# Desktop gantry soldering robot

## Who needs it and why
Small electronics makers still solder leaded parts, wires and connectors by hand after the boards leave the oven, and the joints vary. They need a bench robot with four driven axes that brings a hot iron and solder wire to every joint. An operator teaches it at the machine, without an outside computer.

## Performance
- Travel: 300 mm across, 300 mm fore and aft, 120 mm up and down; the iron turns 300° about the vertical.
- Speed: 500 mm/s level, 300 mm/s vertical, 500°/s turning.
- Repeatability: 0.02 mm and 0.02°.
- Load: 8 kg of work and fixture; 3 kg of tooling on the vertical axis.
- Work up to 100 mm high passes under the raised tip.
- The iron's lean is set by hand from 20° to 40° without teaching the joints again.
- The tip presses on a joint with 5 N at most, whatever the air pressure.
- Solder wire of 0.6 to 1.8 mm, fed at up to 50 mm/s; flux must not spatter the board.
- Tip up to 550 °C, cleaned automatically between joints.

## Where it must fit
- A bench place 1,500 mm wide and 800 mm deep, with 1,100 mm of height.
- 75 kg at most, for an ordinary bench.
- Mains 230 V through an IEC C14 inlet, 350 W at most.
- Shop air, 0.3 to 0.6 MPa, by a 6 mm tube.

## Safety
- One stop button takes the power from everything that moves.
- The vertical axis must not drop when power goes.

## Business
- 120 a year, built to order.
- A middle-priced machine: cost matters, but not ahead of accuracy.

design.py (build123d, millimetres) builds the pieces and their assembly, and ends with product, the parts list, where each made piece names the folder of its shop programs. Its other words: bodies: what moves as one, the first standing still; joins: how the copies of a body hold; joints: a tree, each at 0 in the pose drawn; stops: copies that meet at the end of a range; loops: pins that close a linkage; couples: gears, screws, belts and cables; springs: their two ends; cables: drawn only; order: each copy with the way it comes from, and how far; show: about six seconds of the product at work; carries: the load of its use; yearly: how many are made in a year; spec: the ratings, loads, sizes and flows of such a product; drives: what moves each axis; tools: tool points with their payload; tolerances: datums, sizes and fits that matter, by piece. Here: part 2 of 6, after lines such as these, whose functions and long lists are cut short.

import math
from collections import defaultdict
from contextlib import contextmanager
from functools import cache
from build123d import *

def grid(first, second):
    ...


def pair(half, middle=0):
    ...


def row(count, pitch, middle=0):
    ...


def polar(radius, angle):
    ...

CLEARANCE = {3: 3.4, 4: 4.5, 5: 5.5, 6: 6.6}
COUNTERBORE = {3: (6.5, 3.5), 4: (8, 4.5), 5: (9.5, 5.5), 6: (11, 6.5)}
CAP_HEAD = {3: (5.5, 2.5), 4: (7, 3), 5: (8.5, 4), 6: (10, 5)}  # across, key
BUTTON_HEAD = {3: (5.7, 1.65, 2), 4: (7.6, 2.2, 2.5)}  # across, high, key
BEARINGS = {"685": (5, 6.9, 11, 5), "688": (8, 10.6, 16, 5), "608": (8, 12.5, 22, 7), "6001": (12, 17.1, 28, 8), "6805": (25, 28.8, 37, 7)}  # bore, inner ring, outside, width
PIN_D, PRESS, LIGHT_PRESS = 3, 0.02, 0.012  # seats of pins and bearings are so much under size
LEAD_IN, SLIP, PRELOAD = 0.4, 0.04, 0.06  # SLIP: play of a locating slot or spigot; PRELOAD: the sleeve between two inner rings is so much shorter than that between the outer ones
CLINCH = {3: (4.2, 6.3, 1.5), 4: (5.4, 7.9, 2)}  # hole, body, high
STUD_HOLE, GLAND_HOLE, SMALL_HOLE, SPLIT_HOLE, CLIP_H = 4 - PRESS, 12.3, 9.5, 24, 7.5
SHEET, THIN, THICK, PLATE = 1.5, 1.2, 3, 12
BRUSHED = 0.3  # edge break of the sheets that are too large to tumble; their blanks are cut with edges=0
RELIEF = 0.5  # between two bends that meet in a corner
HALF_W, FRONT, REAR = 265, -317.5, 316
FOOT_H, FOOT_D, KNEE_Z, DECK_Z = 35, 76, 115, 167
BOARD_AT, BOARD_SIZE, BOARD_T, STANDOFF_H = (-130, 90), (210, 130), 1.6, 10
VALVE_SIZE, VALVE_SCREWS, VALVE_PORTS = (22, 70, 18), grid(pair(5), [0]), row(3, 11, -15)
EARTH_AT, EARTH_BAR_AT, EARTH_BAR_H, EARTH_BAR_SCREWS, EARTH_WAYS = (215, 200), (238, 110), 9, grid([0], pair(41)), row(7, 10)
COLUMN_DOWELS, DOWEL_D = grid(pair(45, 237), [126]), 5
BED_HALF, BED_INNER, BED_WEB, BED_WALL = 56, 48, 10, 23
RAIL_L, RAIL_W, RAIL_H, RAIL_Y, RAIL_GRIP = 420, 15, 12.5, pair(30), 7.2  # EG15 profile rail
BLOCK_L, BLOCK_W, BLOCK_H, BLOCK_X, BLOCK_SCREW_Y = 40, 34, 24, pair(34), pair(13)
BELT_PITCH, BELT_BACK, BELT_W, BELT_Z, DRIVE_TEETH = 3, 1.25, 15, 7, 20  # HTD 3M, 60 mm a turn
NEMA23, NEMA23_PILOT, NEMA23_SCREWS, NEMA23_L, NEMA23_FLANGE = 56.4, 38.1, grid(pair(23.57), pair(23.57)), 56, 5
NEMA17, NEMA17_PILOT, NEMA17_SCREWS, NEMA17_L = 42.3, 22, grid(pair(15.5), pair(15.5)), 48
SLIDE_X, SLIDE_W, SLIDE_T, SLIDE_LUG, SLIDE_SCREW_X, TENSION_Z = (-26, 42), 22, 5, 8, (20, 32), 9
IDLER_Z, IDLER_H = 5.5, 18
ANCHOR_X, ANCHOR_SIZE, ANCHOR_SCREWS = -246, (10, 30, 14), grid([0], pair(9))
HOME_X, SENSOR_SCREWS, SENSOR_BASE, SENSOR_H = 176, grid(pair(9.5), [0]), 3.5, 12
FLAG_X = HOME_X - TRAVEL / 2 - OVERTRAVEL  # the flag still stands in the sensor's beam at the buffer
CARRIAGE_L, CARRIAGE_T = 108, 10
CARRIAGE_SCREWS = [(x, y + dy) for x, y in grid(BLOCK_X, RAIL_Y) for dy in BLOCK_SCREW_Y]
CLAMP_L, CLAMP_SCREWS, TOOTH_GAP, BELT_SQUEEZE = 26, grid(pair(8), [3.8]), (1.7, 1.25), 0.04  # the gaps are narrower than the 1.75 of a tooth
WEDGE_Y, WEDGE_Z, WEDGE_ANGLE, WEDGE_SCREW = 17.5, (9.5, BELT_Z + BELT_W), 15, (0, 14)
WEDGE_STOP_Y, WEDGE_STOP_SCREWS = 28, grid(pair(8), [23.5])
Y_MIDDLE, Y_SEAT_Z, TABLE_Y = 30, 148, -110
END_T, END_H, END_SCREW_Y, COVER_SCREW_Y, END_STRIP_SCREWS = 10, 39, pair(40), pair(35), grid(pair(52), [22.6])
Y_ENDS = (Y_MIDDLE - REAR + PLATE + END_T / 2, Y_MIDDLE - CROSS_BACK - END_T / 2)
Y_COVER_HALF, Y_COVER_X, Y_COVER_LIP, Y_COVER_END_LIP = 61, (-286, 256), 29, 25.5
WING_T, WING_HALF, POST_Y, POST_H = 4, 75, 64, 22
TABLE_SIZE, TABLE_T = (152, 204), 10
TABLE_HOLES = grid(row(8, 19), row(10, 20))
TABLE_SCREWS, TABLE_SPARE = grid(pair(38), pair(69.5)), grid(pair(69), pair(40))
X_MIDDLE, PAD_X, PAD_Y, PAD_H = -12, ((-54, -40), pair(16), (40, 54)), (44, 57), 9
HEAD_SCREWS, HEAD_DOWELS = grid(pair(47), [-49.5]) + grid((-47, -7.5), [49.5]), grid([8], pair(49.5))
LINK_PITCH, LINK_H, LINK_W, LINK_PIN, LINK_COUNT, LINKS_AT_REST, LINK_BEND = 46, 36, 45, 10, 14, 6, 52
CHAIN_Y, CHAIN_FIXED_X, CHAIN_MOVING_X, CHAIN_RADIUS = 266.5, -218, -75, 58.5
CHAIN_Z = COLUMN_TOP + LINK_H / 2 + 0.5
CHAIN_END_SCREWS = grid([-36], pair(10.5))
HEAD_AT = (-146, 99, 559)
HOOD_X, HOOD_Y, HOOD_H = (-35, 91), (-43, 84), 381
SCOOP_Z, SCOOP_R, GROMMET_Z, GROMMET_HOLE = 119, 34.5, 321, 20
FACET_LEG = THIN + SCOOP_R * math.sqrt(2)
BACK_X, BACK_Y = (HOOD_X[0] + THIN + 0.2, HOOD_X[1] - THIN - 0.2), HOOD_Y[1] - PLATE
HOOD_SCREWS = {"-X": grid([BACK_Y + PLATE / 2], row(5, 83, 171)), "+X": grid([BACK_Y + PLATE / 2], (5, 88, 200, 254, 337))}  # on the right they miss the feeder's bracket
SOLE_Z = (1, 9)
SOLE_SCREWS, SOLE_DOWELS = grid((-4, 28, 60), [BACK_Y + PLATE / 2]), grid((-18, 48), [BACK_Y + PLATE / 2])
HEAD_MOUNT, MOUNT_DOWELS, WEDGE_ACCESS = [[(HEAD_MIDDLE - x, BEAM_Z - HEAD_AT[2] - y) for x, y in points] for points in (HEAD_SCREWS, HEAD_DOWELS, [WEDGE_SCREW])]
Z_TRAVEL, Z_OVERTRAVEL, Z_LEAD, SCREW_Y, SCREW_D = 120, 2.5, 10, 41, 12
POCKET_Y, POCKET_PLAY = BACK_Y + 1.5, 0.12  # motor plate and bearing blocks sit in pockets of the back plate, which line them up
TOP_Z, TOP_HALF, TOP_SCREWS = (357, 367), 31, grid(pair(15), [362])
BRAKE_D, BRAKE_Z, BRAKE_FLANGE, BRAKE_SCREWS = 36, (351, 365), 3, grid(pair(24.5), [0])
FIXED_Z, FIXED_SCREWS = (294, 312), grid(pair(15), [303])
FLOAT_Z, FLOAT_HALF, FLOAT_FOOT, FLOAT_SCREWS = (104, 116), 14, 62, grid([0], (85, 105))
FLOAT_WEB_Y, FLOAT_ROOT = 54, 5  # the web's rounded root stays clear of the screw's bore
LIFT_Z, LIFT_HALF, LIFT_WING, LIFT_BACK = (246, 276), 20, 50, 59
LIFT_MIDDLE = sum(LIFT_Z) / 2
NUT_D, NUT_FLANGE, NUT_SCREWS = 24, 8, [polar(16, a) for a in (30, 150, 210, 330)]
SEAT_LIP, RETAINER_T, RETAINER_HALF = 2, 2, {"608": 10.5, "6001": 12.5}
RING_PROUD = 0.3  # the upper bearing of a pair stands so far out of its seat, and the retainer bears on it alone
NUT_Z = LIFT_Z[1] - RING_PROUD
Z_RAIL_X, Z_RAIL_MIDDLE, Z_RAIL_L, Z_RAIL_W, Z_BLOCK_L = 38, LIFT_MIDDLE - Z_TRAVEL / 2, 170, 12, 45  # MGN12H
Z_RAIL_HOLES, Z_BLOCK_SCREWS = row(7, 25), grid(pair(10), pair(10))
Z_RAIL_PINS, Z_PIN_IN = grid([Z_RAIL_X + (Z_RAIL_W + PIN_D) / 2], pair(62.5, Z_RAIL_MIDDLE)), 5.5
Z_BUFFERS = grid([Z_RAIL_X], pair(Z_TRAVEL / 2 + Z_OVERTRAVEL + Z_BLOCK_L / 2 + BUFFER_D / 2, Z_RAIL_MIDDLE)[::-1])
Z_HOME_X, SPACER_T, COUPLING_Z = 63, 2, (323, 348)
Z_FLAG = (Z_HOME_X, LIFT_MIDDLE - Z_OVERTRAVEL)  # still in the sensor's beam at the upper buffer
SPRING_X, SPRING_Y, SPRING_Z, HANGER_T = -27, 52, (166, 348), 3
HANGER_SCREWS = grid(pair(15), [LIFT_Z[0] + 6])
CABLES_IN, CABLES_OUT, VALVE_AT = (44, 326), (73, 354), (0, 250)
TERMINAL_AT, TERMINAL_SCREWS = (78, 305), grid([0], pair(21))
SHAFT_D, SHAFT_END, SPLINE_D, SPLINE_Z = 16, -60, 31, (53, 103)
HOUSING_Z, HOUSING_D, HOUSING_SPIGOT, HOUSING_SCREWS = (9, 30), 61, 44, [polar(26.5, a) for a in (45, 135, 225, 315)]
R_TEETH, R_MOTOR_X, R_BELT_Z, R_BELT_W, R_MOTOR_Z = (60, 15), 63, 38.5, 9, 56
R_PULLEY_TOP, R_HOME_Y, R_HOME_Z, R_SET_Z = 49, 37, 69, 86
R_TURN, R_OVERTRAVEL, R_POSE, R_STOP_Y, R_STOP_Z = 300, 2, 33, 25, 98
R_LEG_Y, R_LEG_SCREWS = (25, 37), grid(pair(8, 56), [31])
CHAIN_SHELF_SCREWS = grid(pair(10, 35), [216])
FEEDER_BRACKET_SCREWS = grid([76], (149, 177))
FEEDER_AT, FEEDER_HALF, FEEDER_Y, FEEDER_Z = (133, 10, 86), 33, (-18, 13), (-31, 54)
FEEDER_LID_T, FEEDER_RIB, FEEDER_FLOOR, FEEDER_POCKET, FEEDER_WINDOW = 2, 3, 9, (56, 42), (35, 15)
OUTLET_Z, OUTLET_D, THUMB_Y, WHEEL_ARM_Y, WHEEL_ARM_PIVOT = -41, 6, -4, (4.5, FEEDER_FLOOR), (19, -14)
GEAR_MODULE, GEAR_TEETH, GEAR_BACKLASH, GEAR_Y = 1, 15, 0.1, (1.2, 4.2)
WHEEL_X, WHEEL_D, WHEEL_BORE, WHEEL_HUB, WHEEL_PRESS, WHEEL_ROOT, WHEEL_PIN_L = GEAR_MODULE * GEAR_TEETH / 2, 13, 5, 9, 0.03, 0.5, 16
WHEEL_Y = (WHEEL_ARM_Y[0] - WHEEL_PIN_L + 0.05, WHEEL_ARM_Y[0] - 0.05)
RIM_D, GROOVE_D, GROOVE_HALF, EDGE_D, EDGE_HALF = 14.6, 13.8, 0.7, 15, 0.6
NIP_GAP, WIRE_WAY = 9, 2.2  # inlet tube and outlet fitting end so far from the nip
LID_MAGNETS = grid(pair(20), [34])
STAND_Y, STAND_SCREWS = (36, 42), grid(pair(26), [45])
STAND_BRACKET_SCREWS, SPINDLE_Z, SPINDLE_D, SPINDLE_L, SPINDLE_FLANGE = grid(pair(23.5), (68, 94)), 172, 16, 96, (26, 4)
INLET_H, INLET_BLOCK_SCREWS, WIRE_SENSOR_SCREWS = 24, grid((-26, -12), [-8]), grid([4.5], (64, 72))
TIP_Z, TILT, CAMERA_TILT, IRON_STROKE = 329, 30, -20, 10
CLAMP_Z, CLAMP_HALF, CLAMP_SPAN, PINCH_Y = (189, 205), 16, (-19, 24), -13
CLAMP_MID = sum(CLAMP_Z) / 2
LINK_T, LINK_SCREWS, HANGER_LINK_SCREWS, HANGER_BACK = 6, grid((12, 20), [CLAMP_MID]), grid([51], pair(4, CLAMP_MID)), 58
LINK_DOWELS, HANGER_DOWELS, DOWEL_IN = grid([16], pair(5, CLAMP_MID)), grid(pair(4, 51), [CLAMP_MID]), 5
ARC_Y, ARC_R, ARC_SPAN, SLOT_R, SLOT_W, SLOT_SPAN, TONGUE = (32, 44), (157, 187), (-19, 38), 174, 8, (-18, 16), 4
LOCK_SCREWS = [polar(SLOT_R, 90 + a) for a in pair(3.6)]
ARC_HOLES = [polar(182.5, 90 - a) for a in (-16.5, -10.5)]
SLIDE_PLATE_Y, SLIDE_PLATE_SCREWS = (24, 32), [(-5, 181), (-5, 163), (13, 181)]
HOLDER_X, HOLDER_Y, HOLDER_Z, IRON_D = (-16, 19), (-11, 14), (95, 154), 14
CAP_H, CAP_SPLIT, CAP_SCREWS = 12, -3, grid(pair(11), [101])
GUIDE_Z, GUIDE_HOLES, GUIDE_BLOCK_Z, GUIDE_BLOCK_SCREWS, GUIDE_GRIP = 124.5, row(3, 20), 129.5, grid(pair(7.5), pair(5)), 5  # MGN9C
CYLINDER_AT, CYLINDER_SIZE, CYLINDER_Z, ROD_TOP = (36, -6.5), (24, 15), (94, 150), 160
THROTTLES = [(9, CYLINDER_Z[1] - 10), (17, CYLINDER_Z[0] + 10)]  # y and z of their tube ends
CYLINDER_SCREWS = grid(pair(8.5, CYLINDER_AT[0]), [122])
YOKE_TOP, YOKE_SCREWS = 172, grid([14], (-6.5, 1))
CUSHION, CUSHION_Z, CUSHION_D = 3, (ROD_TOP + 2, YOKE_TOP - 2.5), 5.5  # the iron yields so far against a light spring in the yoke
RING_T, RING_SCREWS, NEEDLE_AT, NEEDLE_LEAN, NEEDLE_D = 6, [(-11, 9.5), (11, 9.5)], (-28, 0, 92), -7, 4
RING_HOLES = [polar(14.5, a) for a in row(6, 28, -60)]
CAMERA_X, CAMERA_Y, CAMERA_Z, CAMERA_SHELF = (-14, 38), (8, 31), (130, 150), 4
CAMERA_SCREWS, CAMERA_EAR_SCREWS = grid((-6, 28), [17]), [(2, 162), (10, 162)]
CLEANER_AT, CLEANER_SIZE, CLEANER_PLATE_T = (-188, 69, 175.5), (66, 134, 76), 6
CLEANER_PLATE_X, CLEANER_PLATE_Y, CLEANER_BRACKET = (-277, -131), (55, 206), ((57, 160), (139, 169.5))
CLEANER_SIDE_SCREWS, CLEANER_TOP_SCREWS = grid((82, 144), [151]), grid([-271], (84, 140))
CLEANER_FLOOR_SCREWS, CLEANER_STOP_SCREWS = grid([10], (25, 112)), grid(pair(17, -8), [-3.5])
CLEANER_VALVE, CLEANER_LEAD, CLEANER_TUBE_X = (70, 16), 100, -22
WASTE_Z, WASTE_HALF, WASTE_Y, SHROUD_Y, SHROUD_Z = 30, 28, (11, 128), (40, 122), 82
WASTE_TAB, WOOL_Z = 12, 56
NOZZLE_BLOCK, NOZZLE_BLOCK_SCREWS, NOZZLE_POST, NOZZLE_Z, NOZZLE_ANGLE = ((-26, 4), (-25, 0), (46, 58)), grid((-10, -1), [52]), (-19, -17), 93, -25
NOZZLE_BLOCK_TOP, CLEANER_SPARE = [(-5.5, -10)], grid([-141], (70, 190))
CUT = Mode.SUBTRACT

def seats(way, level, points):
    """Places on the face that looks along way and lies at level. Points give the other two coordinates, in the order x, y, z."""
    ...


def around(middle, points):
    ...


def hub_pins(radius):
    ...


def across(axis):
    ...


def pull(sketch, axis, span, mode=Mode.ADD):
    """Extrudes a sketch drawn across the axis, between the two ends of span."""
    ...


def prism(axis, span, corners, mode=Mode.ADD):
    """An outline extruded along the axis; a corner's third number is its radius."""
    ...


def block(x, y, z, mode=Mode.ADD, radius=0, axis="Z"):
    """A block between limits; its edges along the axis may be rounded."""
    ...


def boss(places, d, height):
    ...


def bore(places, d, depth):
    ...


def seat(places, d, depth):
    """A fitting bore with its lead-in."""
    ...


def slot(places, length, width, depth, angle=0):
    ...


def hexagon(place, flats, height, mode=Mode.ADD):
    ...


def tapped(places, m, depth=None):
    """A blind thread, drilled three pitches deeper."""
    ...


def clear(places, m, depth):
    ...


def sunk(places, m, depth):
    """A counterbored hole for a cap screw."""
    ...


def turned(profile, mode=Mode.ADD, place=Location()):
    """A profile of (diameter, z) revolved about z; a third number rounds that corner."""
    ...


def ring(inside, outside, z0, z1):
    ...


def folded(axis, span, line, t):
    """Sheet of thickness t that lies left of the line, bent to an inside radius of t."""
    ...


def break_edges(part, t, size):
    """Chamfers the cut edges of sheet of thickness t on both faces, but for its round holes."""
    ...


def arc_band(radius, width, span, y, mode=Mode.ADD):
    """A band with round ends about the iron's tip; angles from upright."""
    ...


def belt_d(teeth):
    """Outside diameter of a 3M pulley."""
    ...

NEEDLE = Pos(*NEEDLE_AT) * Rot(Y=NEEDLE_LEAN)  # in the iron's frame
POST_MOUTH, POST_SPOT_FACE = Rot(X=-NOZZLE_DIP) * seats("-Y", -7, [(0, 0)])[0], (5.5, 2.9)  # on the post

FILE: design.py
def make_y_end_plate():
    with BuildPart() as plate:
        block(pair(END_T / 2), pair(BED_HALF), (-BED_WEB, END_H))
        clear(seats("+X", END_T / 2, grid(END_SCREW_Y, [-BED_WEB / 2])), 5, END_T)
        bore(seats("+X", END_T / 2, END_STRIP_SCREWS), 3, END_T)
        tapped(seats("+Z", END_H, grid([0], COVER_SCREW_Y)), 4)
    return plate.part


def make_y_end_strip():
    low = DECK_Z - Y_SEAT_Z + 0.2
    with BuildPart() as strip:
        block((0, 2), pair(BED_HALF), (low, END_H - 4), radius=1, axis="X")
        clear(seats("+X", 2, END_STRIP_SCREWS), 3, 2)
        bore(seats("+X", 2, [(0, low)]), 9, 2)  # room for the deck strip's screw
    return strip.part


def make_y_cover(edges=BRUSHED):
    top, (rear, front), bend = END_H + SHEET, Y_COVER_X, 2 * SHEET
    with BuildPart() as cover:
        folded("X", (rear + bend + RELIEF, front - bend - RELIEF), [(Y_COVER_HALF, Y_COVER_LIP), (Y_COVER_HALF, top), (-Y_COVER_HALF, top), (-Y_COVER_HALF, Y_COVER_LIP)], SHEET)
        folded("Y", pair(Y_COVER_HALF - bend - RELIEF), [(front, Y_COVER_END_LIP), (front, top), (rear, top), (rear, Y_COVER_END_LIP)], SHEET)
        for span in ((rear, rear + SHEET), (front - SHEET, front)):
            block(span, pair(Y_COVER_HALF), (Y_COVER_END_LIP, top - bend - 1))  # the end lips close the corners
        clear(seats("+Z", top, grid(Y_ENDS, COVER_SCREW_Y)), 4, SHEET)
        break_edges(cover, SHEET, edges)
    return cover.part


def carriage_holes():
    sunk(seats("+Z", CARRIAGE_T, CARRIAGE_SCREWS), 4, CARRIAGE_T)
    sunk(seats("+Z", CARRIAGE_T, CLAMP_SCREWS + WEDGE_STOP_SCREWS + [WEDGE_SCREW]), 3, CARRIAGE_T)
    slot(seats("+Z", CARRIAGE_T, [(-CARRIAGE_L / 2, 0)]), 20, 14, CARRIAGE_T)  # clears the idler's screw
    seat(seats("+Z", CARRIAGE_T, [(FLAG_X, 0)]), PIN_D - PRESS, CARRIAGE_T)


def make_y_carriage():
    half = [(WING_HALF, 0), (WING_HALF, POST_H), (POST_Y, POST_H), (POST_Y, WING_T), (BED_HALF - 1, WING_T), (BED_HALF - 1, CARRIAGE_T)]
    with BuildPart() as carriage:
        prism("X", pair(CARRIAGE_L / 2), half + [(-y, z) for y, z in half[::-1]])
        carriage_holes()
        tapped(seats("+Z", POST_H, TABLE_SCREWS), 4, 9)
    return carriage.part


def make_fixture_plate():
    with BuildPart() as plate:
        block(pair(TABLE_SIZE[0] / 2), pair(TABLE_SIZE[1] / 2), (0, TABLE_T), radius=3)
        bore(seats("+Z", TABLE_T, TABLE_HOLES), 4, TABLE_T)  # M4 grid for fixtures
        sunk(seats("+Z", TABLE_T, TABLE_SCREWS + TABLE_SPARE), 4, TABLE_T)
    return plate.part


def make_x_carriage():
    with BuildPart() as carriage:
        block(pair(CARRIAGE_L / 2), pair(PAD_Y[1]), (0, CARRIAGE_T))
        for span, sy in grid(PAD_X, pair(1)):
            block(span, [sy * y for y in PAD_Y], (CARRIAGE_T, CARRIAGE_T + PAD_H))
        carriage_holes()
        tapped(seats("+Z", CARRIAGE_T + PAD_H, HEAD_SCREWS), 5, 11)
        seat(seats("+Z", CARRIAGE_T + PAD_H, HEAD_DOWELS), DOWEL_D - PRESS, CARRIAGE_T + PAD_H)
    return carriage.part


def make_belt_clamp():
    """The toothed jaw, into which the wedge presses the belt."""
    face, (wide, deep), span = belt_d(DRIVE_TEETH) / 2, TOOTH_GAP, (BELT_Z + 1, BLOCK_H)
    with BuildPart() as clamp:
        block(pair(CLAMP_L / 2), (0, face), span)
        for x in row(8, BELT_PITCH):
            block(pair(wide / 2, x), (face - deep, face), span, CUT)
        tapped(seats("+Z", BLOCK_H, CLAMP_SCREWS), 3)
    return clamp.part


def wedge_face(z):
    return (WEDGE_Y + (WEDGE_Z[1] - z) * math.tan(math.radians(WEDGE_ANGLE)), z)


def make_belt_wedge():
    """Its screw draws it up between the belt's back and the wedge stop."""
    face, (low, high) = belt_d(DRIVE_TEETH) / 2 + BELT_BACK - BELT_SQUEEZE, WEDGE_Z
    with BuildPart() as wedge:
        prism("X", pair(CLAMP_L / 2), [(face, low), wedge_face(low), wedge_face(high), (face, high)])
        bore(seats("+Z", high, [WEDGE_SCREW]), 3, high - low)
    return wedge.part


def make_wedge_stop():
    low = RAIL_H + 1
    with BuildPart() as stop:
        prism("X", pair(CLAMP_L / 2), [wedge_face(low), (WEDGE_STOP_Y, low), (WEDGE_STOP_Y, BLOCK_H), wedge_face(BLOCK_H)])
        bore(seats("+Z", BLOCK_H, WEDGE_STOP_SCREWS), 3, BLOCK_H - low)
    return stop.part


def make_idler_slide():
    start, end = SLIDE_X
    with BuildPart() as slide:
        block(SLIDE_X, pair(SLIDE_W / 2), (0, SLIDE_T), radius=2)
        block((start, start + SLIDE_LUG), pair(SLIDE_W / 2 - 2), (SLIDE_T, ANCHOR_SIZE[2]))
        boss([Pos(Z=SLIDE_T)], 7, IDLER_Z - SLIDE_T)  # bears on the inner ring only
        bore([Pos(Z=IDLER_Z)], 5, IDLER_Z)
        slot(seats("+Z", SLIDE_T, [(sum(SLIDE_SCREW_X) / 2, 0)]), 23, CLEARANCE[4], SLIDE_T)
        bore(seats("-X", start, [(0, TENSION_Z)]), 4, SLIDE_LUG)
    return slide.part


def make_tension_anchor():
    length, width, height = ANCHOR_SIZE
    with BuildPart() as anchor:
        block(pair(length / 2), pair(width / 2), (0, height))
        clear(seats("-X", -length / 2, [(0, TENSION_Z)]), 4, length)
        sunk(seats("+Z", height, ANCHOR_SCREWS), 4, height)
    return anchor.part


def sleeve(inside, outside, length):
    with BuildPart() as part:
        ring(inside, outside, 0, length)
    return part.part


def make_idler_collar():
    return sleeve(5.3, 6.9, SPACER_T)


def make_idler_spacer():
    return sleeve(5.3, 6.9, IDLER_H - 2 * BEARINGS["685"][3])


# ================================================================ Head
def make_head_back_plate():
    back, top, step, corner = HOOD_Y[1], HOOD_H - THIN - 0.8, TOP_Z[0] - 5, 3.5
    wide, narrow = TOP_HALF + POCKET_PLAY / 2, LIFT_HALF + POCKET_PLAY / 2
    pocket = [(narrow, FIXED_Z[0] - 7, corner), (narrow, step), (wide, step, corner), (wide, top)]
    with BuildPart() as plate:
        block(BACK_X, (BACK_Y, back), (SOLE_Z[1], top))
        prism("Y", (BACK_Y, POCKET_Y), pocket + [(-x, *rest) for x, *rest in pocket[::-1]], CUT)
        block(pair(FLOAT_HALF + POCKET_PLAY / 2), (BACK_Y, POCKET_Y), (FLOAT_FOOT - 5, FLOAT_Z[1] + 5), CUT, corner, "Y")
        clear(seats("+Y", back, HEAD_MOUNT), 5, PLATE)
        slot(seats("+Y", back, MOUNT_DOWELS[:1]), DOWEL_D + 3, DOWEL_D + SLIP, PLATE, 90)  # the upper dowel only sets the head plumb
        seat(seats("+Y", back, MOUNT_DOWELS[1:]), DOWEL_D + PRESS, PLATE)
        seat(seats("-Y", BACK_Y, Z_RAIL_PINS), PIN_D - PRESS, Z_PIN_IN)
        bore(seats("+Y", back, Z_BUFFERS), 6, PLATE)
        bore(seats("-Z", SOLE_Z[1], SOLE_DOWELS), DOWEL_D - PRESS, 14)
        sunk(seats("+Y", back, TOP_SCREWS + FIXED_SCREWS + FLOAT_SCREWS), 4, PLATE)
        small = grid([Z_RAIL_X], [Z_RAIL_MIDDLE + z for z in Z_RAIL_HOLES]) + [(Z_HOME_X, LIFT_MIDDLE + z) for z, _ in SENSOR_SCREWS] + around(TERMINAL_AT, TERMINAL_SCREWS)
        bore(seats("+Y", back, small + [(SPRING_X, SPRING_Z[1])]), 3, PLATE)
        bore(seats("+Y", back, CHAIN_SHELF_SCREWS + FEEDER_BRACKET_SCREWS), 4, PLATE)
        clear(seats("+Y", back, around(VALVE_AT, VALVE_SCREWS)), 3, PLATE)
        bore(seats("+Y", back, WEDGE_ACCESS), 6.6, PLATE)  # the X belt's wedge is freed through this
        seat(seats("+Y", back, [CABLES_IN]), 30, PLATE)
        seat(seats("+Y", back, [CABLES_OUT]), 18, PLATE)
        for way, level in zip(("-X", "+X"), BACK_X):
            tapped(seats(way, level, HOOD_SCREWS[way][1:]), 3, 6.5)
        tapped(seats("-Z", SOLE_Z[1], SOLE_SCREWS), 4)
    return plate.part


def make_head_bottom_plate():
    low, high = SOLE_Z
    with BuildPart() as plate:
        block(BACK_X, (HOOD_Y[0] + THIN + 0.5, HOOD_Y[1]), SOLE_Z, radius=2)
        seat(seats("+Z", high, [(0, 0)]), HOUSING_SPIGOT, high - low)
        sunk(seats("-Z", low, HOUSING_SCREWS), 3, high - low)
        sunk(seats("-Z", low, SOLE_SCREWS), 4, high - low)
        seat(seats("+Z", high, SOLE_DOWELS[:1]), DOWEL_D + PRESS, high - low)
        slot(seats("+Z", high, SOLE_DOWELS[1:]), DOWEL_D + 3, DOWEL_D + SLIP, high - low)
        slot(seats("+Z", high, R_LEG_SCREWS), 9, CLEARANCE[4], high - low)  # the belt is tensioned here
        slot(seats("-Z", low, R_LEG_SCREWS), 13, 8.5, COUNTERBORE[4][1])
        for way, level in zip(("-X", "+X"), BACK_X):
            tapped(seats(way, level, HOOD_SCREWS[way][:1]), 3, 6.5)
    return plate.part


def make_z_motor_plate():
    with BuildPart() as plate:
        block(pair(TOP_HALF), (SCREW_Y - TOP_HALF, POCKET_Y), TOP_Z)
        seat(seats("+Z", TOP_Z[1], [(0, SCREW_Y)]), NEMA23_PILOT + 0.1, TOP_Z[1] - TOP_Z[0])  # NEMA 23 face
        bore(seats("+Z", TOP_Z[1], around((0, SCREW_Y), NEMA23_SCREWS)), 4, TOP_Z[1] - TOP_Z[0])
        bore(seats("+Z", TOP_Z[1], around((0, SCREW_Y), BRAKE_SCREWS)), 3, TOP_Z[1] - TOP_Z[0])
        tapped(seats("+Y", POCKET_Y, TOP_SCREWS), 4)
    return plate.part


def bearing_pair(y, span, name):
    """One seat for two bearings and their sleeve, between a lip and a retainer."""
    outside, top = BEARINGS[name][2], span[1] - RING_PROUD
    bore(seats("+Z", top, [(0, y)]), outside - 3, top - span[0] + SEAT_LIP)
    seat(seats("+Z", top, [(0, y)]), outside - PRESS, top - span[0])
    tapped(seats("+Z", top, around((0, y), retainer_screws(name))), 3, 7)


def retainer_screws(name):
    return grid(pair(RETAINER_HALF[name]), pair(RETAINER_HALF[name]))


def retainer(name):
    edge = pair(RETAINER_HALF[name] + 4)
    with BuildPart() as plate:
        block(edge, edge, (0, RETAINER_T), radius=4)
        bore([Pos(Z=RETAINER_T)], BEARINGS[name][2] - 3, RETAINER_T)
        clear(seats("+Z", RETAINER_T, retainer_screws(name)), 3, RETAINER_T)
    return plate.part


def make_screw_retainer():
    return retainer("608")


def make_shaft_retainer():
    return retainer("6001")


def between_bearings(name, span):
    return span[1] - span[0] - 2 * BEARINGS[name][3]


def outer_sleeve(name, span):
    outside = BEARINGS[name][2]
    return sleeve(outside - 3, outside - 0.2, between_bearings(name, span))


def make_screw_outer_sleeve():
    return outer_sleeve("608", FIXED_Z)


def make_shaft_outer_sleeve():
    return outer_sleeve("6001", LIFT_Z)


def make_fixed_bearing_block():
    with BuildPart() as housing:
        prism("Z", (FIXED_Z[0] - SEAT_LIP, FIXED_Z[1] - RING_PROUD), [(-LIFT_HALF, POCKET_Y), (-LIFT_HALF, SCREW_Y - 17, 8), (LIFT_HALF, SCREW_Y - 17, 8), (LIFT_HALF, POCKET_Y)])
        bearing_pair(SCREW_Y, FIXED_Z, "608")
        tapped(seats("+Y", POCKET_Y, FIXED_SCREWS), 4)
    return housing.part


def make_floating_bearing_block():
    """Steadies the screw's lower end, and carries the R axis's home sensor and stop."""
    (low, high), (_, _, outside, width) = FLOAT_Z, BEARINGS["688"]
    with BuildPart() as housing:
        prism("X", pair(FLOAT_HALF), [(POCKET_Y, FLOAT_FOOT), (POCKET_Y, high), (R_STOP_Y - 6, high), (R_STOP_Y - 6, low), (FLOAT_WEB_Y, low, FLOAT_ROOT), (FLOAT_WEB_Y, R_HOME_Z + 9, FLOAT_ROOT), (R_HOME_Y, R_HOME_Z + 9), (R_HOME_Y, FLOAT_FOOT)])
        bore(seats("+Z", high, [(0, SCREW_Y)]), outside - 3, high - low)
        seat(seats("+Z", high, [(0, SCREW_Y)]), outside - LIGHT_PRESS, width)
        seat(seats("+Z", high, [(0, R_STOP_Y)]), DOWEL_D - PRESS, high - low)
        tapped(seats("+Y", POCKET_Y, FLOAT_SCREWS), 4)
        tapped(seats("-Y", R_HOME_Y, around((0, R_HOME_Z), SENSOR_SCREWS)), 3)
    return housing.part


def make_z_carriage():
    wing, low, high = LIFT_WING, LIFT_Z[0], NUT_Z
    with BuildPart() as carriage:
        prism("Z", (low - SEAT_LIP, high), [(-LIFT_HALF, LIFT_BACK), (-LIFT_HALF, -19, 12), (LIFT_HALF - 1.5, -19, 12), (LIFT_HALF - 1.5, wing, 6.5), (Z_HOME_X + 6, wing), (Z_HOME_X + 6, LIFT_BACK)])
        bearing_pair(0, LIFT_Z, "6001")
        seat(seats("+Z", high, [(0, SCREW_Y)]), NUT_D + 0.1, high - low + SEAT_LIP)
        tapped(seats("+Z", high, around((0, SCREW_Y), NUT_SCREWS)), 4, 10)
        clear(seats("+Y", LIFT_BACK, around((Z_RAIL_X, LIFT_MIDDLE), Z_BLOCK_SCREWS)), 3, LIFT_BACK - wing)
        seat(seats("+Y", LIFT_BACK, [Z_FLAG]), PIN_D - PRESS, LIFT_BACK - wing)
        tapped(seats("+Y", LIFT_BACK, HANGER_SCREWS), 3, 7)
    return carriage.part


def make_spring_hanger():
    left, right, low = SPRING_X - 5, SPRING_X + 5, SPRING_Z[0] - 6
    with BuildPart() as hanger:
        prism("Y", (0, HANGER_T), [(left, low, 2), (right, low, 2), (right, LIFT_Z[0], 3), (LIFT_HALF, LIFT_Z[0], 2), (LIFT_HALF, LIFT_Z[0] + 12, 2), (left, LIFT_Z[0] + 12, 2)])
        clear(seats("-Y", 0, HANGER_SCREWS), 3, HANGER_T)
        bore(seats("-Y", 0, [(SPRING_X, SPRING_Z[0])]), 3, HANGER_T)
    return hanger.part


def make_screw_spacer():
    return sleeve(8.2, 12, SPACER_T)


def make_shaft_spacer():
    return sleeve(12.2, 16, SPACER_T)


def make_screw_sleeve():
    return sleeve(8.2, 12, between_bearings("608", FIXED_Z) - PRELOAD)


def make_shaft_sleeve():
    return sleeve(12.2, 16, between_bearings("6001", LIFT_Z) - PRELOAD)


def make_hub_sleeve():
    return sleeve(25.2, 28.5, HOUSING_Z[1] - HOUSING_Z[0] - 2 * BEARINGS["6805"][3])


def make_spline_housing():
    (low, high), (_, _, outside, width), c = HOUSING_Z, BEARINGS["6805"], LEAD_IN
    end, spigot, outside = low - 5, HOUSING_SPIGOT - SLIP, outside - LIGHT_PRESS
    with BuildPart() as housing:
        turned([(outside + 2 * c, end), (spigot - 2 * c, end), (spigot, end + c), (spigot, low), (HOUSING_D, low), (HOUSING_D, high), (outside + 2 * c, high), (outside, high - c), (outside, high - width),
                (outside - 3, high - width), (outside - 3, low + width), (outside, low + width), (outside, end + c)])
        tapped(seats("-Z", low, HOUSING_SCREWS), 3, 10)
    return housing.part


def make_spline_hub():
    (floor, top), neck, c = SPLINE_Z, BEARINGS["6805"][0], LEAD_IN
    end, outside, way = HOUSING_Z[0] - 6, 40, SHAFT_D + 2
    with BuildPart() as hub:
        turned([(way, end), (neck - 2 * c, end), (neck, end + c), (neck, R_PULLEY_TOP), (outside, R_PULLEY_TOP), (outside, top), (SPLINE_D + 2 * c, top), (SPLINE_D, top - c), (SPLINE_D, floor), (way, floor)])
        bore(seats("+X", outside / 2, [(0, R_SET_Z)]), 4, 6)
        bore(hub_pins(outside / 2), PIN_D - PRESS, 6)
    return hub.part


def make_r_motor_bracket():
    under, (front, back) = R_MOTOR_Z - 5, R_LEG_Y
    with BuildPart() as bracket:
        prism("X", pair(22, R_MOTOR_X), [(back, SOLE_Z[1]), (back, R_MOTOR_Z), (-22, R_MOTOR_Z), (-22, under), (front, under, 6.5), (front, SOLE_Z[1])])
        bore(seats("+Z", R_MOTOR_Z, [(R_MOTOR_X, 0)]), NEMA17_PILOT + 0.1, 5)  # NEMA 17 face
        clear(seats("+Z", R_MOTOR_Z, around((R_MOTOR_X, 0), NEMA17_SCREWS)), 3, 5)
        tapped(seats("-Z", SOLE_Z[1], R_LEG_SCREWS), 4)
        bore(seats("-Y", front, HEAD_MOUNT[2:3]), 9, back - front)  # way for the key to a screw of the head
    return bracket.part


def make_head_cover(edges=BRUSHED):
    (left, right), (front, back), top = HOOD_X, HOOD_Y, HOOD_H + 1
    corner_x, corner_y, crown = right - 2 * THIN, front + 2 * THIN, SCOOP_Z + SCOOP_R
    with BuildPart() as cover:
        folded("Z", (0, HOOD_H), [(left, back), (left, front), (right, front), (right, back)], THIN)
        # The upper right corner is cut away for the facet; the scoop leaves a quarter ellipse in each wall
        for axis, middle, span in (("Y", corner_x, (front, corner_y)), ("X", corner_y, (corner_x, right))):
            with BuildSketch(across(axis)) as notch:
                with Locations((middle, crown)):
                    Ellipse(FACET_LEG - THIN, SCOOP_R)
                    Rectangle(2 * (FACET_LEG - THIN), top - crown, align=(Align.CENTER, Align.MIN))
            pull(notch.sketch, axis, span, CUT)
        block((corner_x, right), (front, corner_y), (SCOOP_Z, top), CUT)
        clear(seats("-X", left, HOOD_SCREWS["-X"]) + seats("+X", right, HOOD_SCREWS["+X"]), 3, THIN)
        break_edges(cover, THIN, edges)
    return cover.part


SCOOP_END = 87


def facet_half(angle):
    """Half the facet's width, so many degrees round its scoop."""
    return THIN / math.sqrt(2) + SCOOP_R * math.cos(math.radians(angle))


def make_cover_facet():
    crown = SCOOP_Z + SCOOP_R
    with BuildPart() as facet:
        for k in range(13):
            angle = SCOOP_END * k / 12
            with BuildSketch(Plane(Pos(0, -SCOOP_R, crown) * Rot(X=-angle) * Pos(Y=SCOOP_R))):
                Rectangle(2 * facet_half(angle), THIN, align=(Align.CENTER, Align.MIN))
        loft()
        block(pair(facet_half(0)), (0, THIN), (crown, HOOD_H))
        bore(seats("-Y", 0, [(0, GROMMET_Z)]), GROMMET_HOLE, THIN)
    return facet.part


def make_cover_top():
    left, right, front, back = HOOD_X[0] + THIN, HOOD_X[1] - THIN, HOOD_Y[0] + THIN, HOOD_Y[1]
    leg, notch = FACET_LEG + THIN * math.sqrt(2), NEMA23 / 2 + 1
    with BuildPart() as top:
        prism("Z", (0, THIN), [(left, back), (left, front, THIN), (right - leg, front), (right, front + leg), (right, back), (notch, back), (notch, SCREW_Y - notch, 2), (-notch, SCREW_Y - notch, 2), (-notch, back)])
    return top.part


def make_chain_shelf():
    t, back = THICK, HOOD_Y[1]
    top, middle = CHAIN_Z + 2 * CHAIN_RADIUS - LINK_H / 2 - 0.5 - HEAD_AT[2], CHAIN_Y - HEAD_AT[1]
    with BuildPart() as shelf:
        folded("X", (17, 53), [(middle + LINK_W / 2, top), (back, top), (back, CHAIN_SHELF_SCREWS[0][1] - 9)], t)
        clear(seats("-Y", back, CHAIN_SHELF_SCREWS), 4, t)
        bore(seats("+Z", top, around((CHAIN_MOVING_X - HEAD_AT[0], middle), CHAIN_END_SCREWS)), CLINCH[4][0], t)
    return shelf.part


# ================================================================ Wire feeder
def make_feeder_bracket():
    t, (x, y, z) = THICK, FEEDER_AT
    web, face = HOOD_X[1] + 3, y + STAND_Y[1]
    with BuildPart() as bracket:
        folded("Z", (z + 55, z + 101), [(FEEDER_BRACKET_SCREWS[0][0] - 10, HOOD_Y[1]), (web, HOOD_Y[1]), (web, face), (x + FEEDER_HALF, face)], t)
        clear(seats("-Y", HOOD_Y[1], FEEDER_BRACKET_SCREWS) + seats("-Y", face, around((x, z), STAND_BRACKET_SCREWS)), 4, t)
    return bracket.part

def make_spool_stand():
    t = STAND_Y[1] - STAND_Y[0]
    with BuildPart() as stand:
        block(pair(FEEDER_HALF), STAND_Y, (FEEDER_Z[1] - 18, SPINDLE_Z))
        boss(seats("+Y", STAND_Y[0], [(0, SPINDLE_Z)]), 2 * FEEDER_HALF, t)
        block(pair(18), STAND_Y, (66, 150), CUT, 4.5, "Y")
        clear(seats("+Y", STAND_Y[1], STAND_SCREWS), 4, t)
        bore(seats("+Y", STAND_Y[1], STAND_BRACKET_SCREWS), 4, t)
        clear(seats("+Y", STAND_Y[1], [(0, SPINDLE_Z)]), 6, t)
    return stand.part


def make_feeder_spacer():
    with BuildPart() as spacer:
        block(pair(FEEDER_HALF), (FEEDER_Y[1], STAND_Y[0]), (FEEDER_Z[1] - 18, FEEDER_Z[1]))
        clear(seats("+Y", STAND_Y[0], STAND_SCREWS), 4, STAND_Y[0] - FEEDER_Y[1])
    return spacer.part


def make_spindle():
    with BuildPart() as spindle:
        turned([(0, 0), (SPINDLE_D, 0), (SPINDLE_D, SPINDLE_L - 1), (SPINDLE_D - 2, SPINDLE_L), (0, SPINDLE_L)])
        tapped(seats("-Z", 0, [(0, 0)]), 6, 13)
        tapped(seats("+Z", SPINDLE_L, [(0, 0)]), 4)
    return spindle.part


def make_spindle_flange():
    return sleeve(CLEARANCE[6], *SPINDLE_FLANGE)


def make_feeder_body():
    (front, back), (low, high), (wide, tall) = FEEDER_Y, FEEDER_Z, FEEDER_POCKET
    face, floor = front + FEEDER_LID_T, back - FEEDER_FLOOR
    with BuildPart() as body:
        prism("Y", FEEDER_Y, [(-FEEDER_HALF, high), (-FEEDER_HALF, low), (-7, low, 4.2), (-7, OUTLET_Z), (7, OUTLET_Z), (7, low, 4.2), (FEEDER_HALF, low), (FEEDER_HALF, high)])
        block(pair(FEEDER_HALF), (front, face), (low + FEEDER_RIB, high - FEEDER_RIB), CUT)
        block(pair(wide / 2), (face, FEEDER_FLOOR), pair(tall / 2), CUT, 4.5, "Y")
        bore(seats("+Y", back, [(-WHEEL_X, 0)]), NEMA17_PILOT + 0.1, floor)  # NEMA 17 face
        clear(seats("+Y", back, around((-WHEEL_X, 0), NEMA17_SCREWS)), 3, floor)
        bore(seats("+Y", back, [WHEEL_ARM_PIVOT]), 3, floor)
        tapped(seats("+Y", back, STAND_SCREWS), 4, 13)
        bore(seats("-Y", face, LID_MAGNETS), 6.1, 3)
        bore(seats("+Z", high, [(0, 0)]), 4.2, high - tall / 2)  # the wire's way in
        tapped(seats("+Z", high, INLET_BLOCK_SCREWS), 3)
        bore(seats("-Z", OUTLET_Z, [(0, 0)]), OUTLET_D + 0.1, -OUTLET_Z - tall / 2)
        bore(seats("-Y", front, [(0, OUTLET_Z + 5)]), 4, -front)
        bore(seats("+X", FEEDER_HALF, [(THUMB_Y, 0)]), 4, FEEDER_HALF - wide / 2)
    return body.part


def make_feeder_lid():
    with BuildPart() as lid:
        block(pair(FEEDER_HALF), (0, FEEDER_LID_T), (FEEDER_Z[0] + FEEDER_RIB + 0.2, FEEDER_Z[1] - FEEDER_RIB - 0.2), radius=1, axis="Y")
        slot(seats("-Y", 0, [(0, 0)]), *FEEDER_WINDOW, FEEDER_LID_T)
    return lid.part


def make_inlet_block():
    front, back = FEEDER_Y[0] + FEEDER_LID_T, FEEDER_Y[1]
    with BuildPart() as inlet:
        prism("Z", (0, INLET_H), [(-FEEDER_HALF, front), (-5, front), (-5, 5, 4.2), (9, 5), (9, back), (-FEEDER_HALF, back)])
        sunk(seats("+Z", INLET_H, INLET_BLOCK_SCREWS), 3, INLET_H)
        bore(seats("+Y", back, around((0, -FEEDER_Z[1]), WIRE_SENSOR_SCREWS)), 3, back - 5)
    return inlet.part


def make_inlet_tube():
    """Leads the wire down to the feed wheel's groove."""
    top = FEEDER_Z[1] - NIP_GAP
    with BuildPart() as tube:
        turned([(WIRE_WAY, 0), (4, 0), (4, top), (WIRE_WAY + 1, top), (WIRE_WAY, top - 0.5)])
    return tube.part


def wheel(rim):
    """z = 0 is the wire's plane; the hub, which takes the gear, points to the back."""
    (front, end), hub = WHEEL_Y, WHEEL_HUB + WHEEL_PRESS
    turned([(WHEEL_BORE, front), (WHEEL_D, front), *rim, (hub, GEAR_Y[0], WHEEL_ROOT), (hub, end - LEAD_IN), (hub - 2 * LEAD_IN, end), (WHEEL_BORE, end)])


def make_feed_wheel():
    half = GEAR_Y[0]
    with BuildPart() as part:
        wheel([(WHEEL_D, -half), (RIM_D, -half), (RIM_D, -GROOVE_HALF), (GROOVE_D, 0), (RIM_D, GROOVE_HALF), (RIM_D, half)])  # the groove centres the wire under the edge
        bore(seats("+X", WHEEL_D / 2, [(0, THUMB_Y)]), 3, WHEEL_D / 2)  # its key goes in through the thumb screw's hole
    return part.part


def make_piercing_wheel():
    with BuildPart() as part:
        wheel([(WHEEL_D, -EDGE_HALF), (EDGE_D, 0), (WHEEL_D, EDGE_HALF), (WHEEL_D, GEAR_Y[0])])  # the edge scores the wire down to its flux
    return part.part


def make_feed_gear():
    pitch, alpha = GEAR_MODULE * GEAR_TEETH / 2, math.radians(20)
    base, tip, root = pitch * math.cos(alpha), pitch + GEAR_MODULE, pitch - 1.25 * GEAR_MODULE

    def half_angle(r):
        phi = math.acos(min(base / r, 1))
        return math.degrees((math.pi * GEAR_MODULE / 2 - GEAR_BACKLASH) / (2 * pitch) + math.tan(alpha) - alpha - math.tan(phi) + phi)

    width = GEAR_Y[1] - GEAR_Y[0]
    flank = [root] + [base + (tip - base) * k / 5 for k in range(6)]
    tooth = [(r, -half_angle(r)) for r in flank] + [(r, half_angle(r)) for r in flank[::-1]]
    with BuildPart() as gear:
        prism("Z", (0, width), [polar(r, a + 360 * k / GEAR_TEETH) for k in range(GEAR_TEETH) for r, a in tooth])
        seat(seats("-Z", 0, [(0, 0)]), WHEEL_HUB, width)
    return gear.part


def make_wheel_arm():
    """Carries the piercing wheel and swings about its clamp screw; the thumb screw bears on its tab."""
    (face, back), (x, z) = WHEEL_ARM_Y, WHEEL_ARM_PIVOT
    left, right, half = WHEEL_X - 4, 26, 6
    with BuildPart() as arm:
        prism("Y", WHEEL_ARM_Y, [(left, -half, 2), (left, half, 2), (right, half), (right, -half), (x + 4, z - 4, 3), (x - 4.5, z - 4, 3), (x - 4.5, -half, 4.2)])
        block((right - 3, right), (THUMB_Y - 3, face), pair(half))
        bore(seats("-Y", face, [(WHEEL_X, 0)]), 4, back - face)
        clear(seats("-Y", face, [WHEEL_ARM_PIVOT]), 3, back - face)
    return arm.part


# ================================================================ Iron unit
def make_shaft_clamp():
    with BuildPart() as clamp:
        block(pair(CLAMP_HALF), CLAMP_SPAN, CLAMP_Z, radius=2)
        seat(seats("+Z", CLAMP_Z[1], [(0, 0)]), SHAFT_D, CLAMP_Z[1] - CLAMP_Z[0])
        block(pair(1), (CLAMP_SPAN[0], 0), CLAMP_Z, CUT)
        sunk(seats("+X", CLAMP_HALF, [(PINCH_Y, CLAMP_MID)]), 4, CLAMP_HALF)
        bore(seats("-X", -CLAMP_HALF, [(PINCH_Y, CLAMP_MID)]), 4, CLAMP_HALF)
        bore(seats("-X", -CLAMP_HALF, [(0, CLAMP_MID)]), 4, CLAMP_HALF)  # a set screw in the shaft's groove clocks the clamp
        tapped(seats("-X", -CLAMP_HALF, LINK_SCREWS), 4, 8)
        bore(seats("-X", -CLAMP_HALF, LINK_DOWELS), PIN_D - PRESS, DOWEL_IN)
    return clamp.part


def make_clamp_link():
    with BuildPart() as link:
        block((-CLAMP_HALF - LINK_T, -CLAMP_HALF), (6, HANGER_BACK), CLAMP_Z, radius=3, axis="X")
        clear(seats("+X", -CLAMP_HALF, LINK_SCREWS + HANGER_LINK_SCREWS), 4, LINK_T)
        bore(seats("+X", -CLAMP_HALF, LINK_DOWELS + HANGER_DOWELS), PIN_D + PRESS, 3.5)
    return link.part


def make_arc_hanger():
    back = HANGER_BACK
    with BuildPart() as hanger:
        block(pair(CLAMP_HALF), (ARC_Y[1], back), (ARC_R[0] + 4, CLAMP_Z[1]), radius=2, axis="Y")
        arc_band(SLOT_R, SLOT_W - 0.1, pair(TONGUE - 0.2), (ARC_Y[1] - 5, ARC_Y[1]))  # the tongue runs in the arc's slot
        bore(seats("+Y", back, LOCK_SCREWS), 4, back - ARC_Y[1] + 5)
        tapped(seats("-X", -CLAMP_HALF, HANGER_LINK_SCREWS), 4, 8)
        bore(seats("-X", -CLAMP_HALF, HANGER_DOWELS), PIN_D - PRESS, DOWEL_IN)
    return hanger.part


def make_arc():
    t = ARC_Y[1] - ARC_Y[0]
    with BuildPart() as arc:
        arc_band(sum(ARC_R) / 2, ARC_R[1] - ARC_R[0], (ARC_SPAN[0], ARC_SPAN[1] - 5), ARC_Y)
        arc_band(SLOT_R, SLOT_W, SLOT_SPAN, ARC_Y, CUT)
        bore([Rot(Y=TILT) * p for p in seats("-Y", ARC_Y[0], SLIDE_PLATE_SCREWS)], 4, t)
        bore([Rot(Y=CAMERA_TILT) * p for p in seats("-Y", ARC_Y[0], CAMERA_EAR_SCREWS)] + seats("-Y", ARC_Y[0], ARC_HOLES), 3, t)
    return arc.part


def make_lock_plate():
    with BuildPart() as plate:
        block(pair(16), (ARC_Y[0] - 3, ARC_Y[0]), pair(5.5, LOCK_SCREWS[0][1]), radius=4, axis="Y")
        clear(seats("+Y", ARC_Y[0], LOCK_SCREWS), 4, 3)
    return plate.part


def make_slide_plate():
    (front, back), t = SLIDE_PLATE_Y, SLIDE_PLATE_Y[1] - SLIDE_PLATE_Y[0]
    with BuildPart() as plate:
        prism("Y", SLIDE_PLATE_Y, [(-31, 89, 1), (49, 89, 1), (49, 138, 3), (22, 160, 6), (22, 189, 3), (-31, 189, 1)])
        sunk(seats("-Y", front, SLIDE_PLATE_SCREWS), 4, t)
        guide = seats("+Y", back, around((0, GUIDE_BLOCK_Z), GUIDE_BLOCK_SCREWS))
        clear(guide, 3, t)
        bore(guide, COUNTERBORE[3][0], t - GUIDE_GRIP)
        bore(seats("-Y", front, CYLINDER_SCREWS + [(-26, 138), (-20, 135)]), 3, t)
    return plate.part


def make_cylinder_pad():
    front = CYLINDER_AT[1] + CYLINDER_SIZE[1] / 2
    with BuildPart() as pad:
        block(pair(CYLINDER_SIZE[0] / 2, CYLINDER_AT[0]), (front, SLIDE_PLATE_Y[0]), pair(12, CYLINDER_SCREWS[0][1]))
        clear(seats("-Y", front, CYLINDER_SCREWS), 3, SLIDE_PLATE_Y[0] - front)
        bore(seats("+Z", CYLINDER_Z[1], [(CYLINDER_AT[0], THROTTLES[1][0])]), 5.5, CYLINDER_Z[1])  # way for an air tube
    return pad.part


def make_iron_holder():
    (low, high), (front, back) = HOLDER_Z, HOLDER_Y
    with BuildPart() as holder:
        block(HOLDER_X, HOLDER_Y, HOLDER_Z)
        bore(seats("+Z", high, [(0, 0)]), IRON_D, high - low)
        seat(seats("+Z", high, [(0, 0)]), IRON_D + 0.1, high - low - CAP_H)  # the iron slides freely down to the split seat, where the cap clamps it
        block(HOLDER_X, (front, CAP_SPLIT), (low, low + CAP_H), CUT)
        tapped(seats("-Y", CAP_SPLIT, CAP_SCREWS), 3, 7.5)
        bore(seats("+Y", back, grid([0], [GUIDE_Z + z for z in GUIDE_HOLES])), 3, back)
        tapped(seats("+Z", high, YOKE_SCREWS), 3, 9)
        tapped(seats("-Z", low, RING_SCREWS), 3)
    return holder.part


def make_holder_cap():
    front, split = HOLDER_Y[0], CAP_SPLIT - 0.5
    with BuildPart() as cap:
        block(HOLDER_X, (front, split), (HOLDER_Z[0] + 0.3, HOLDER_Z[0] + CAP_H - 0.3))
        bore(seats("+Z", HOLDER_Z[1], [(0, 0)]), IRON_D, HOLDER_Z[1])
        sunk(seats("-Y", front, CAP_SCREWS), 3, split - front)
    return cap.part


def make_yoke():
    foot, cheek = HOLDER_Z[1], CYLINDER_Z[1] + 1
    with BuildPart() as yoke:
        prism("Y", (-17, 6), [(9, foot), (19, foot), (24, ROD_TOP), (46, ROD_TOP), (46, cheek), (50, cheek), (50, YOKE_TOP, 2), (9, YOKE_TOP, 2)])
        prism("Y", (-17, -14.5), [(24, ROD_TOP), (46, cheek), (46, ROD_TOP)])  # gusset
        sunk(seats("+Z", YOKE_TOP, YOKE_SCREWS), 3, YOKE_TOP - foot)
        for d, floor in ((4.4, ROD_TOP), (CUSHION_D + 0.6, CUSHION_Z[0]), (8.6, CUSHION_Z[1] - CUSHION)):  # room for the cushion's screw, its spring and its head
            bore(seats("+Z", YOKE_TOP, [CYLINDER_AT]), d, YOKE_TOP - floor)
    return yoke.part


def make_needle_ring():
    span = (HOLDER_Z[0] - RING_T, HOLDER_Z[0])
    with BuildPart() as holder:
        boss([Pos(Z=span[0])], 38, RING_T)
        block((NEEDLE_AT[0] - 6, 0), pair(6), span, radius=3)
        fillet([e for e in holder.edges().filter_by(Axis.Z) if -19 < e.center().X < -17], 4.5)
        bore(seats("+Z", span[1], [(0, 0)]), IRON_D + 2, RING_T)
        clear(seats("-Z", span[0], RING_SCREWS), 3, RING_T)
        bore(seats("-Z", span[0], RING_HOLES), 3, RING_T)
        bore([NEEDLE * Pos(Z=RING_T)], NEEDLE_D + 0.1, 2 * RING_T)
        bore(seats("-Y", -6, [NEEDLE_AT[::2]]), 3, 6)
    return holder.part


def make_camera_bracket():
    low, high = CAMERA_Z[1], CAMERA_Z[1] + CAMERA_SHELF
    with BuildPart() as bracket:
        block(CAMERA_X, (CAMERA_Y[0] + 2, ARC_Y[0]), (low, high), radius=2)
        prism("Y", (ARC_Y[0] - 5, ARC_Y[0]), [(-4, high), (16, high), (14.5, 166, 3), (-2.5, 166, 3)])
        clear(seats("+Z", high, CAMERA_SCREWS), 3, CAMERA_SHELF)
        clear(seats("+Y", ARC_Y[0], CAMERA_EAR_SCREWS), 3, 5)
    return bracket.part


# ================================================================ Tip cleaner
def make_cleaner_bracket():
    span_y, span_z = CLEANER_BRACKET
    (first, z), (second, _) = CLEANER_SIDE_SCREWS
    face = CLEANER_PLATE_X[0]
    with BuildPart() as bracket:
        block((face, -HALF_W), span_y, span_z)
        slot(seats("-X", face, [((first + second) / 2, z)]), second - first + 12, CLEARANCE[5] + 1, -HALF_W - face)
        tapped(seats("+Z", span_z[1], CLEANER_TOP_SCREWS), 4, 9)
    return bracket.part


def make_cleaner_plate():
    (left, right), (front, back), top = CLEANER_PLATE_X, CLEANER_PLATE_Y, CLEANER_AT[2]
    step_x, step_y = -HALF_W + 3, CLEANER_BRACKET[0][1]
    with BuildPart() as plate:
        prism("Z", (top - CLEANER_PLATE_T, top), [(left, front, 1), (right, front, 1), (right, back, 1), (step_x, back, 1), (step_x, step_y, 4.2), (left, step_y, 1)])
        slot(seats("+Z", top, around((9.5, 0), CLEANER_TOP_SCREWS)), 24, CLEARANCE[4], CLEANER_PLATE_T)
        bore(seats("+Z", top, around(CLEANER_AT, CLEANER_FLOOR_SCREWS + CLEANER_STOP_SCREWS) + CLEANER_SPARE), 3, CLEANER_PLATE_T)
    return plate.part


def open_box(half, span, low, high, t, section, tab=()):
    """A box folded up from its floor: two end walls, of which the rear one may go on as a tab, and the long walls of that section."""
    folded("Y", (span[0] + 2 * t, span[1] - 2 * t), section, t)
    folded("X", pair(half - 2 * t), [(span[0], high), (span[0], low), (span[1], low), (span[1], high), *tab], t)


CLEANER_GROMMETS = seats("-Y", 0, [(CLEANER_TUBE_X, CLEANER_VALVE[1])]) + seats("+X", CLEANER_SIZE[0] / 2, grid((CLEANER_VALVE[0] + VALVE_PORTS[2], CLEANER_LEAD), [CLEANER_VALVE[1]]))


def make_cleaner_box():
    width, length, height = CLEANER_SIZE
    with BuildPart() as box:
        open_box(width / 2, (0, length), 0, height, THIN, [(THIN - width / 2, 0), (width / 2, 0), (width / 2, height)])
        for span in ((0, THIN), (length - THIN, length)):
            block(pair(width / 2), span, (2 * THIN + 1, height))  # the end walls close the corners
        clear(seats("+Z", THIN, CLEANER_FLOOR_SCREWS) + seats("-Y", 0, NOZZLE_BLOCK_SCREWS), 3, THIN)
        bore(CLEANER_GROMMETS, SMALL_HOLE, THIN)
    return box.part


def make_cleaner_side():
    """The box is too deep for a fourth bend, so its left wall is welded in."""
    width, length, height = CLEANER_SIZE
    with BuildPart() as side:
        block((-width / 2, THIN - width / 2), (THIN, length - THIN), (0, height))
        clear(seats("-X", -width / 2, [(CLEANER_VALVE[0], CLEANER_VALVE[1] + z) for z, _ in VALVE_SCREWS]), 3, THIN)
    return side.part


def make_waste_tray():
    rim, top = CLEANER_SIZE[0] / 2, CLEANER_SIZE[2]
    wall = [(WASTE_HALF, WASTE_Z), (WASTE_HALF, top), (rim, top)]
    with BuildPart() as tray:
        open_box(WASTE_HALF, WASTE_Y, WASTE_Z, top, 1, [(-x, z) for x, z in wall[::-1]] + wall, [(CLEANER_SIZE[1] + WASTE_TAB, top)])  # it is lifted out by the tab
    return tray.part


def make_cleaner_shroud():
    half, floor = WASTE_HALF - 2.5, WASTE_Z + 1
    with BuildPart() as shroud:
        folded("Y", SHROUD_Y, [(half, floor), (half, SHROUD_Z), (-half, SHROUD_Z), (-half, floor)], THIN)
    return shroud.part


def make_nozzle_block():
    x, y, z = NOZZLE_BLOCK
    with BuildPart() as holder:
        prism("Z", z, [(x[0], y[0]), (x[0] + 16, y[0]), (x[0] + 16, -14, 4.2), (x[1], -14), (x[1], y[1]), (x[0], y[1])])
        bore(seats("+Z", z[1], [NOZZLE_POST]), 6.1, z[1] - z[0])
        bore(seats("-X", x[0], [(NOZZLE_POST[1], sum(z) / 2)]), 3, NOZZLE_POST[0] - x[0])
        tapped(seats("+Y", y[1], NOZZLE_BLOCK_SCREWS), 3, 7)
        bore(seats("+Z", z[1], NOZZLE_BLOCK_TOP), 3, z[1] - z[0])
    return holder.part


def make_nozzle_post():
    """z = 0 is the nozzle's level."""
    with BuildPart() as post:
        turned([(0, -54), (6, -54), (6, -5), (10, -5), (10, 7), (0, 7)])
        bore([POST_MOUTH], 4.1, 16)
        bore([POST_MOUTH], *POST_SPOT_FACE)  # the drill starts square
        bore(seats("+Z", 7, [(0, 0)]), 3, 7)
    return post.part


# ================================================================ Standard parts
def shank(m, length):
    tip = 0.12 * m
    return [(0, -length), (m - 2 * tip, -length), (m, tip - length), (m, 0)]


def cap_screw(m, length):
    head, key = CAP_HEAD[m]
    with BuildPart() as screw:
        turned(shank(m, length) + [(head, 0), (head, 0.9 * m), (0.9 * head, m), (0, m)])
        hexagon(Pos(Z=m), key, -0.55 * m, CUT)
    return screw.part


def button_screw(m, length):
    head, high, key = BUTTON_HEAD[m]
    with BuildPart() as screw:
        turned(shank(m, length) + [(head, 0), (head, 0.15 * high), (0.91 * head, 0.4 * high), (0.68 * head, 0.78 * high), (0.41 * head, high), (0, high)])
        hexagon(Pos(Z=high), key, -0.6 * high, CUT)
    return screw.part


def hexagon_screw(m, length):
    with BuildPart() as screw:
        turned(shank(m, length) + [(0, 0)])
        add(hex_nut(m, CAP_HEAD[m][0], 0.7 * m))
        boss([Location()], m + 0.2, 0.7 * m)
    return screw.part


def set_screw(m, length):
    with BuildPart() as screw:
        turned(shank(m, length) + [(0, 0)])
        hexagon(Location(), m / 2, -0.4 * length, CUT)
    return screw.part


def hex_nut(m, flats, height):
    with BuildPart() as nut:
        hexagon(Location(), flats, height)
        turned([(m, 0), (flats, 0), (1.16 * flats, 0.06 * flats), (1.16 * flats, height - 0.06 * flats), (flats, height), (m, height)], Mode.INTERSECT)
    return nut.part


def clinch_nut(m):
    hole, body, high = CLINCH[m]
    with BuildPart() as nut:
        turned([(m, -0.9), (hole, -0.9), (hole, 0), (body, 0), (body, high), (m, high)])
    return nut.part


def make_earth_stud():
    with BuildPart() as stud:
        turned([(d, -z) for d, z in shank(4, 10)] + [(0, 0)])
    return stud.part


def make_earth_bar():
    with BuildPart() as bar:
        block(pair(5), pair(47), (0, EARTH_BAR_H))
        clear(seats("+Z", EARTH_BAR_H, EARTH_BAR_SCREWS), 4, EARTH_BAR_H)
        bore(seats("+Z", EARTH_BAR_H, grid([0], EARTH_WAYS)), 3.5, 1)
    return bar.part


def make_cable_clip():
    """The cable runs along x, over the screw's head."""
    with BuildPart() as clip:
        block((-5, 13), pair(4.5), (0, 2), radius=2)
        block((7, 11), pair(3), (2, CLIP_H))
        boss(seats("+X", 7, [(0, CLIP_H)]), 9, 4)
        bore(seats("+X", 11, [(0, CLIP_H)]), 6.2, 4)
        clear([Pos(Z=2)], 4, 2)
    return clip.part


def dowel_pin(d, length):
    with BuildPart() as pin:
        turned([(0, 0), (0.8 * d, 0), (d, 0.1 * d), (d, length - 0.1 * d), (0.8 * d, length), (0, length)])
    return pin.part


def inner_ring(name):
    hole, inner, _, width = BEARINGS[name]
    return sleeve(hole, inner, width)


def outer_ring(name):
    _, inner, outside, width = BEARINGS[name]
    with BuildPart() as race:
        turned([(outside - 2.4, 0), (outside, 0), (outside, width), (outside - 2.4, width), (outside - 2.4, width - 0.3), (inner + 0.1, width - 0.3), (inner + 0.1, 0.3), (outside - 2.4, 0.3)])
    return race.part


def make_magnet():
    with BuildPart() as magnet:
        boss([Location()], 6, 3)
    return magnet.part


def make_standoff():
    with BuildPart() as standoff:
        hexagon(Location(), 5.5, STANDOFF_H)
        boss([Pos(Z=-6)], 3, 6)
        bore([Pos(Z=STANDOFF_H)], 3, 7)
    return standoff.part


def make_earth_lug():
    with BuildPart() as lug:
        ring(4.3, 9, 0, 1)
        block(pair(2), (3, 9), (0, 1))
        boss(seats("+Y", 7, [(0, 2)]), 3.8, 8)
    return lug.part


def make_gland():
    with BuildPart() as gland:
        turned([(7, -8), (12, -8), (12, 5.5), (16.8, 5.5), (16.8, 16), (15.9, 17), (12, 22), (7, 22)])
        hexagon(Location(), 15, 3.5)
        bore([Pos(Z=22)], 7, 30)
    return gland.part


def make_grommet():
    with BuildPart() as grommet:
        turned([(14, -4), (24, -4), (24, -SHEET), (GROMMET_HOLE, -SHEET), (GROMMET_HOLE, 0), (28, 0), (28, 3, 2), (14, 3)])
    return grommet.part


def ring_grommet(inside, hole, flange):
    with BuildPart() as grommet:
        turned([(inside, -3), (flange, -3), (flange, -SHEET), (hole, -SHEET), (hole, 0), (flange, 0), (flange, 1.5, 1), (inside, 1.5)])
    return grommet.part
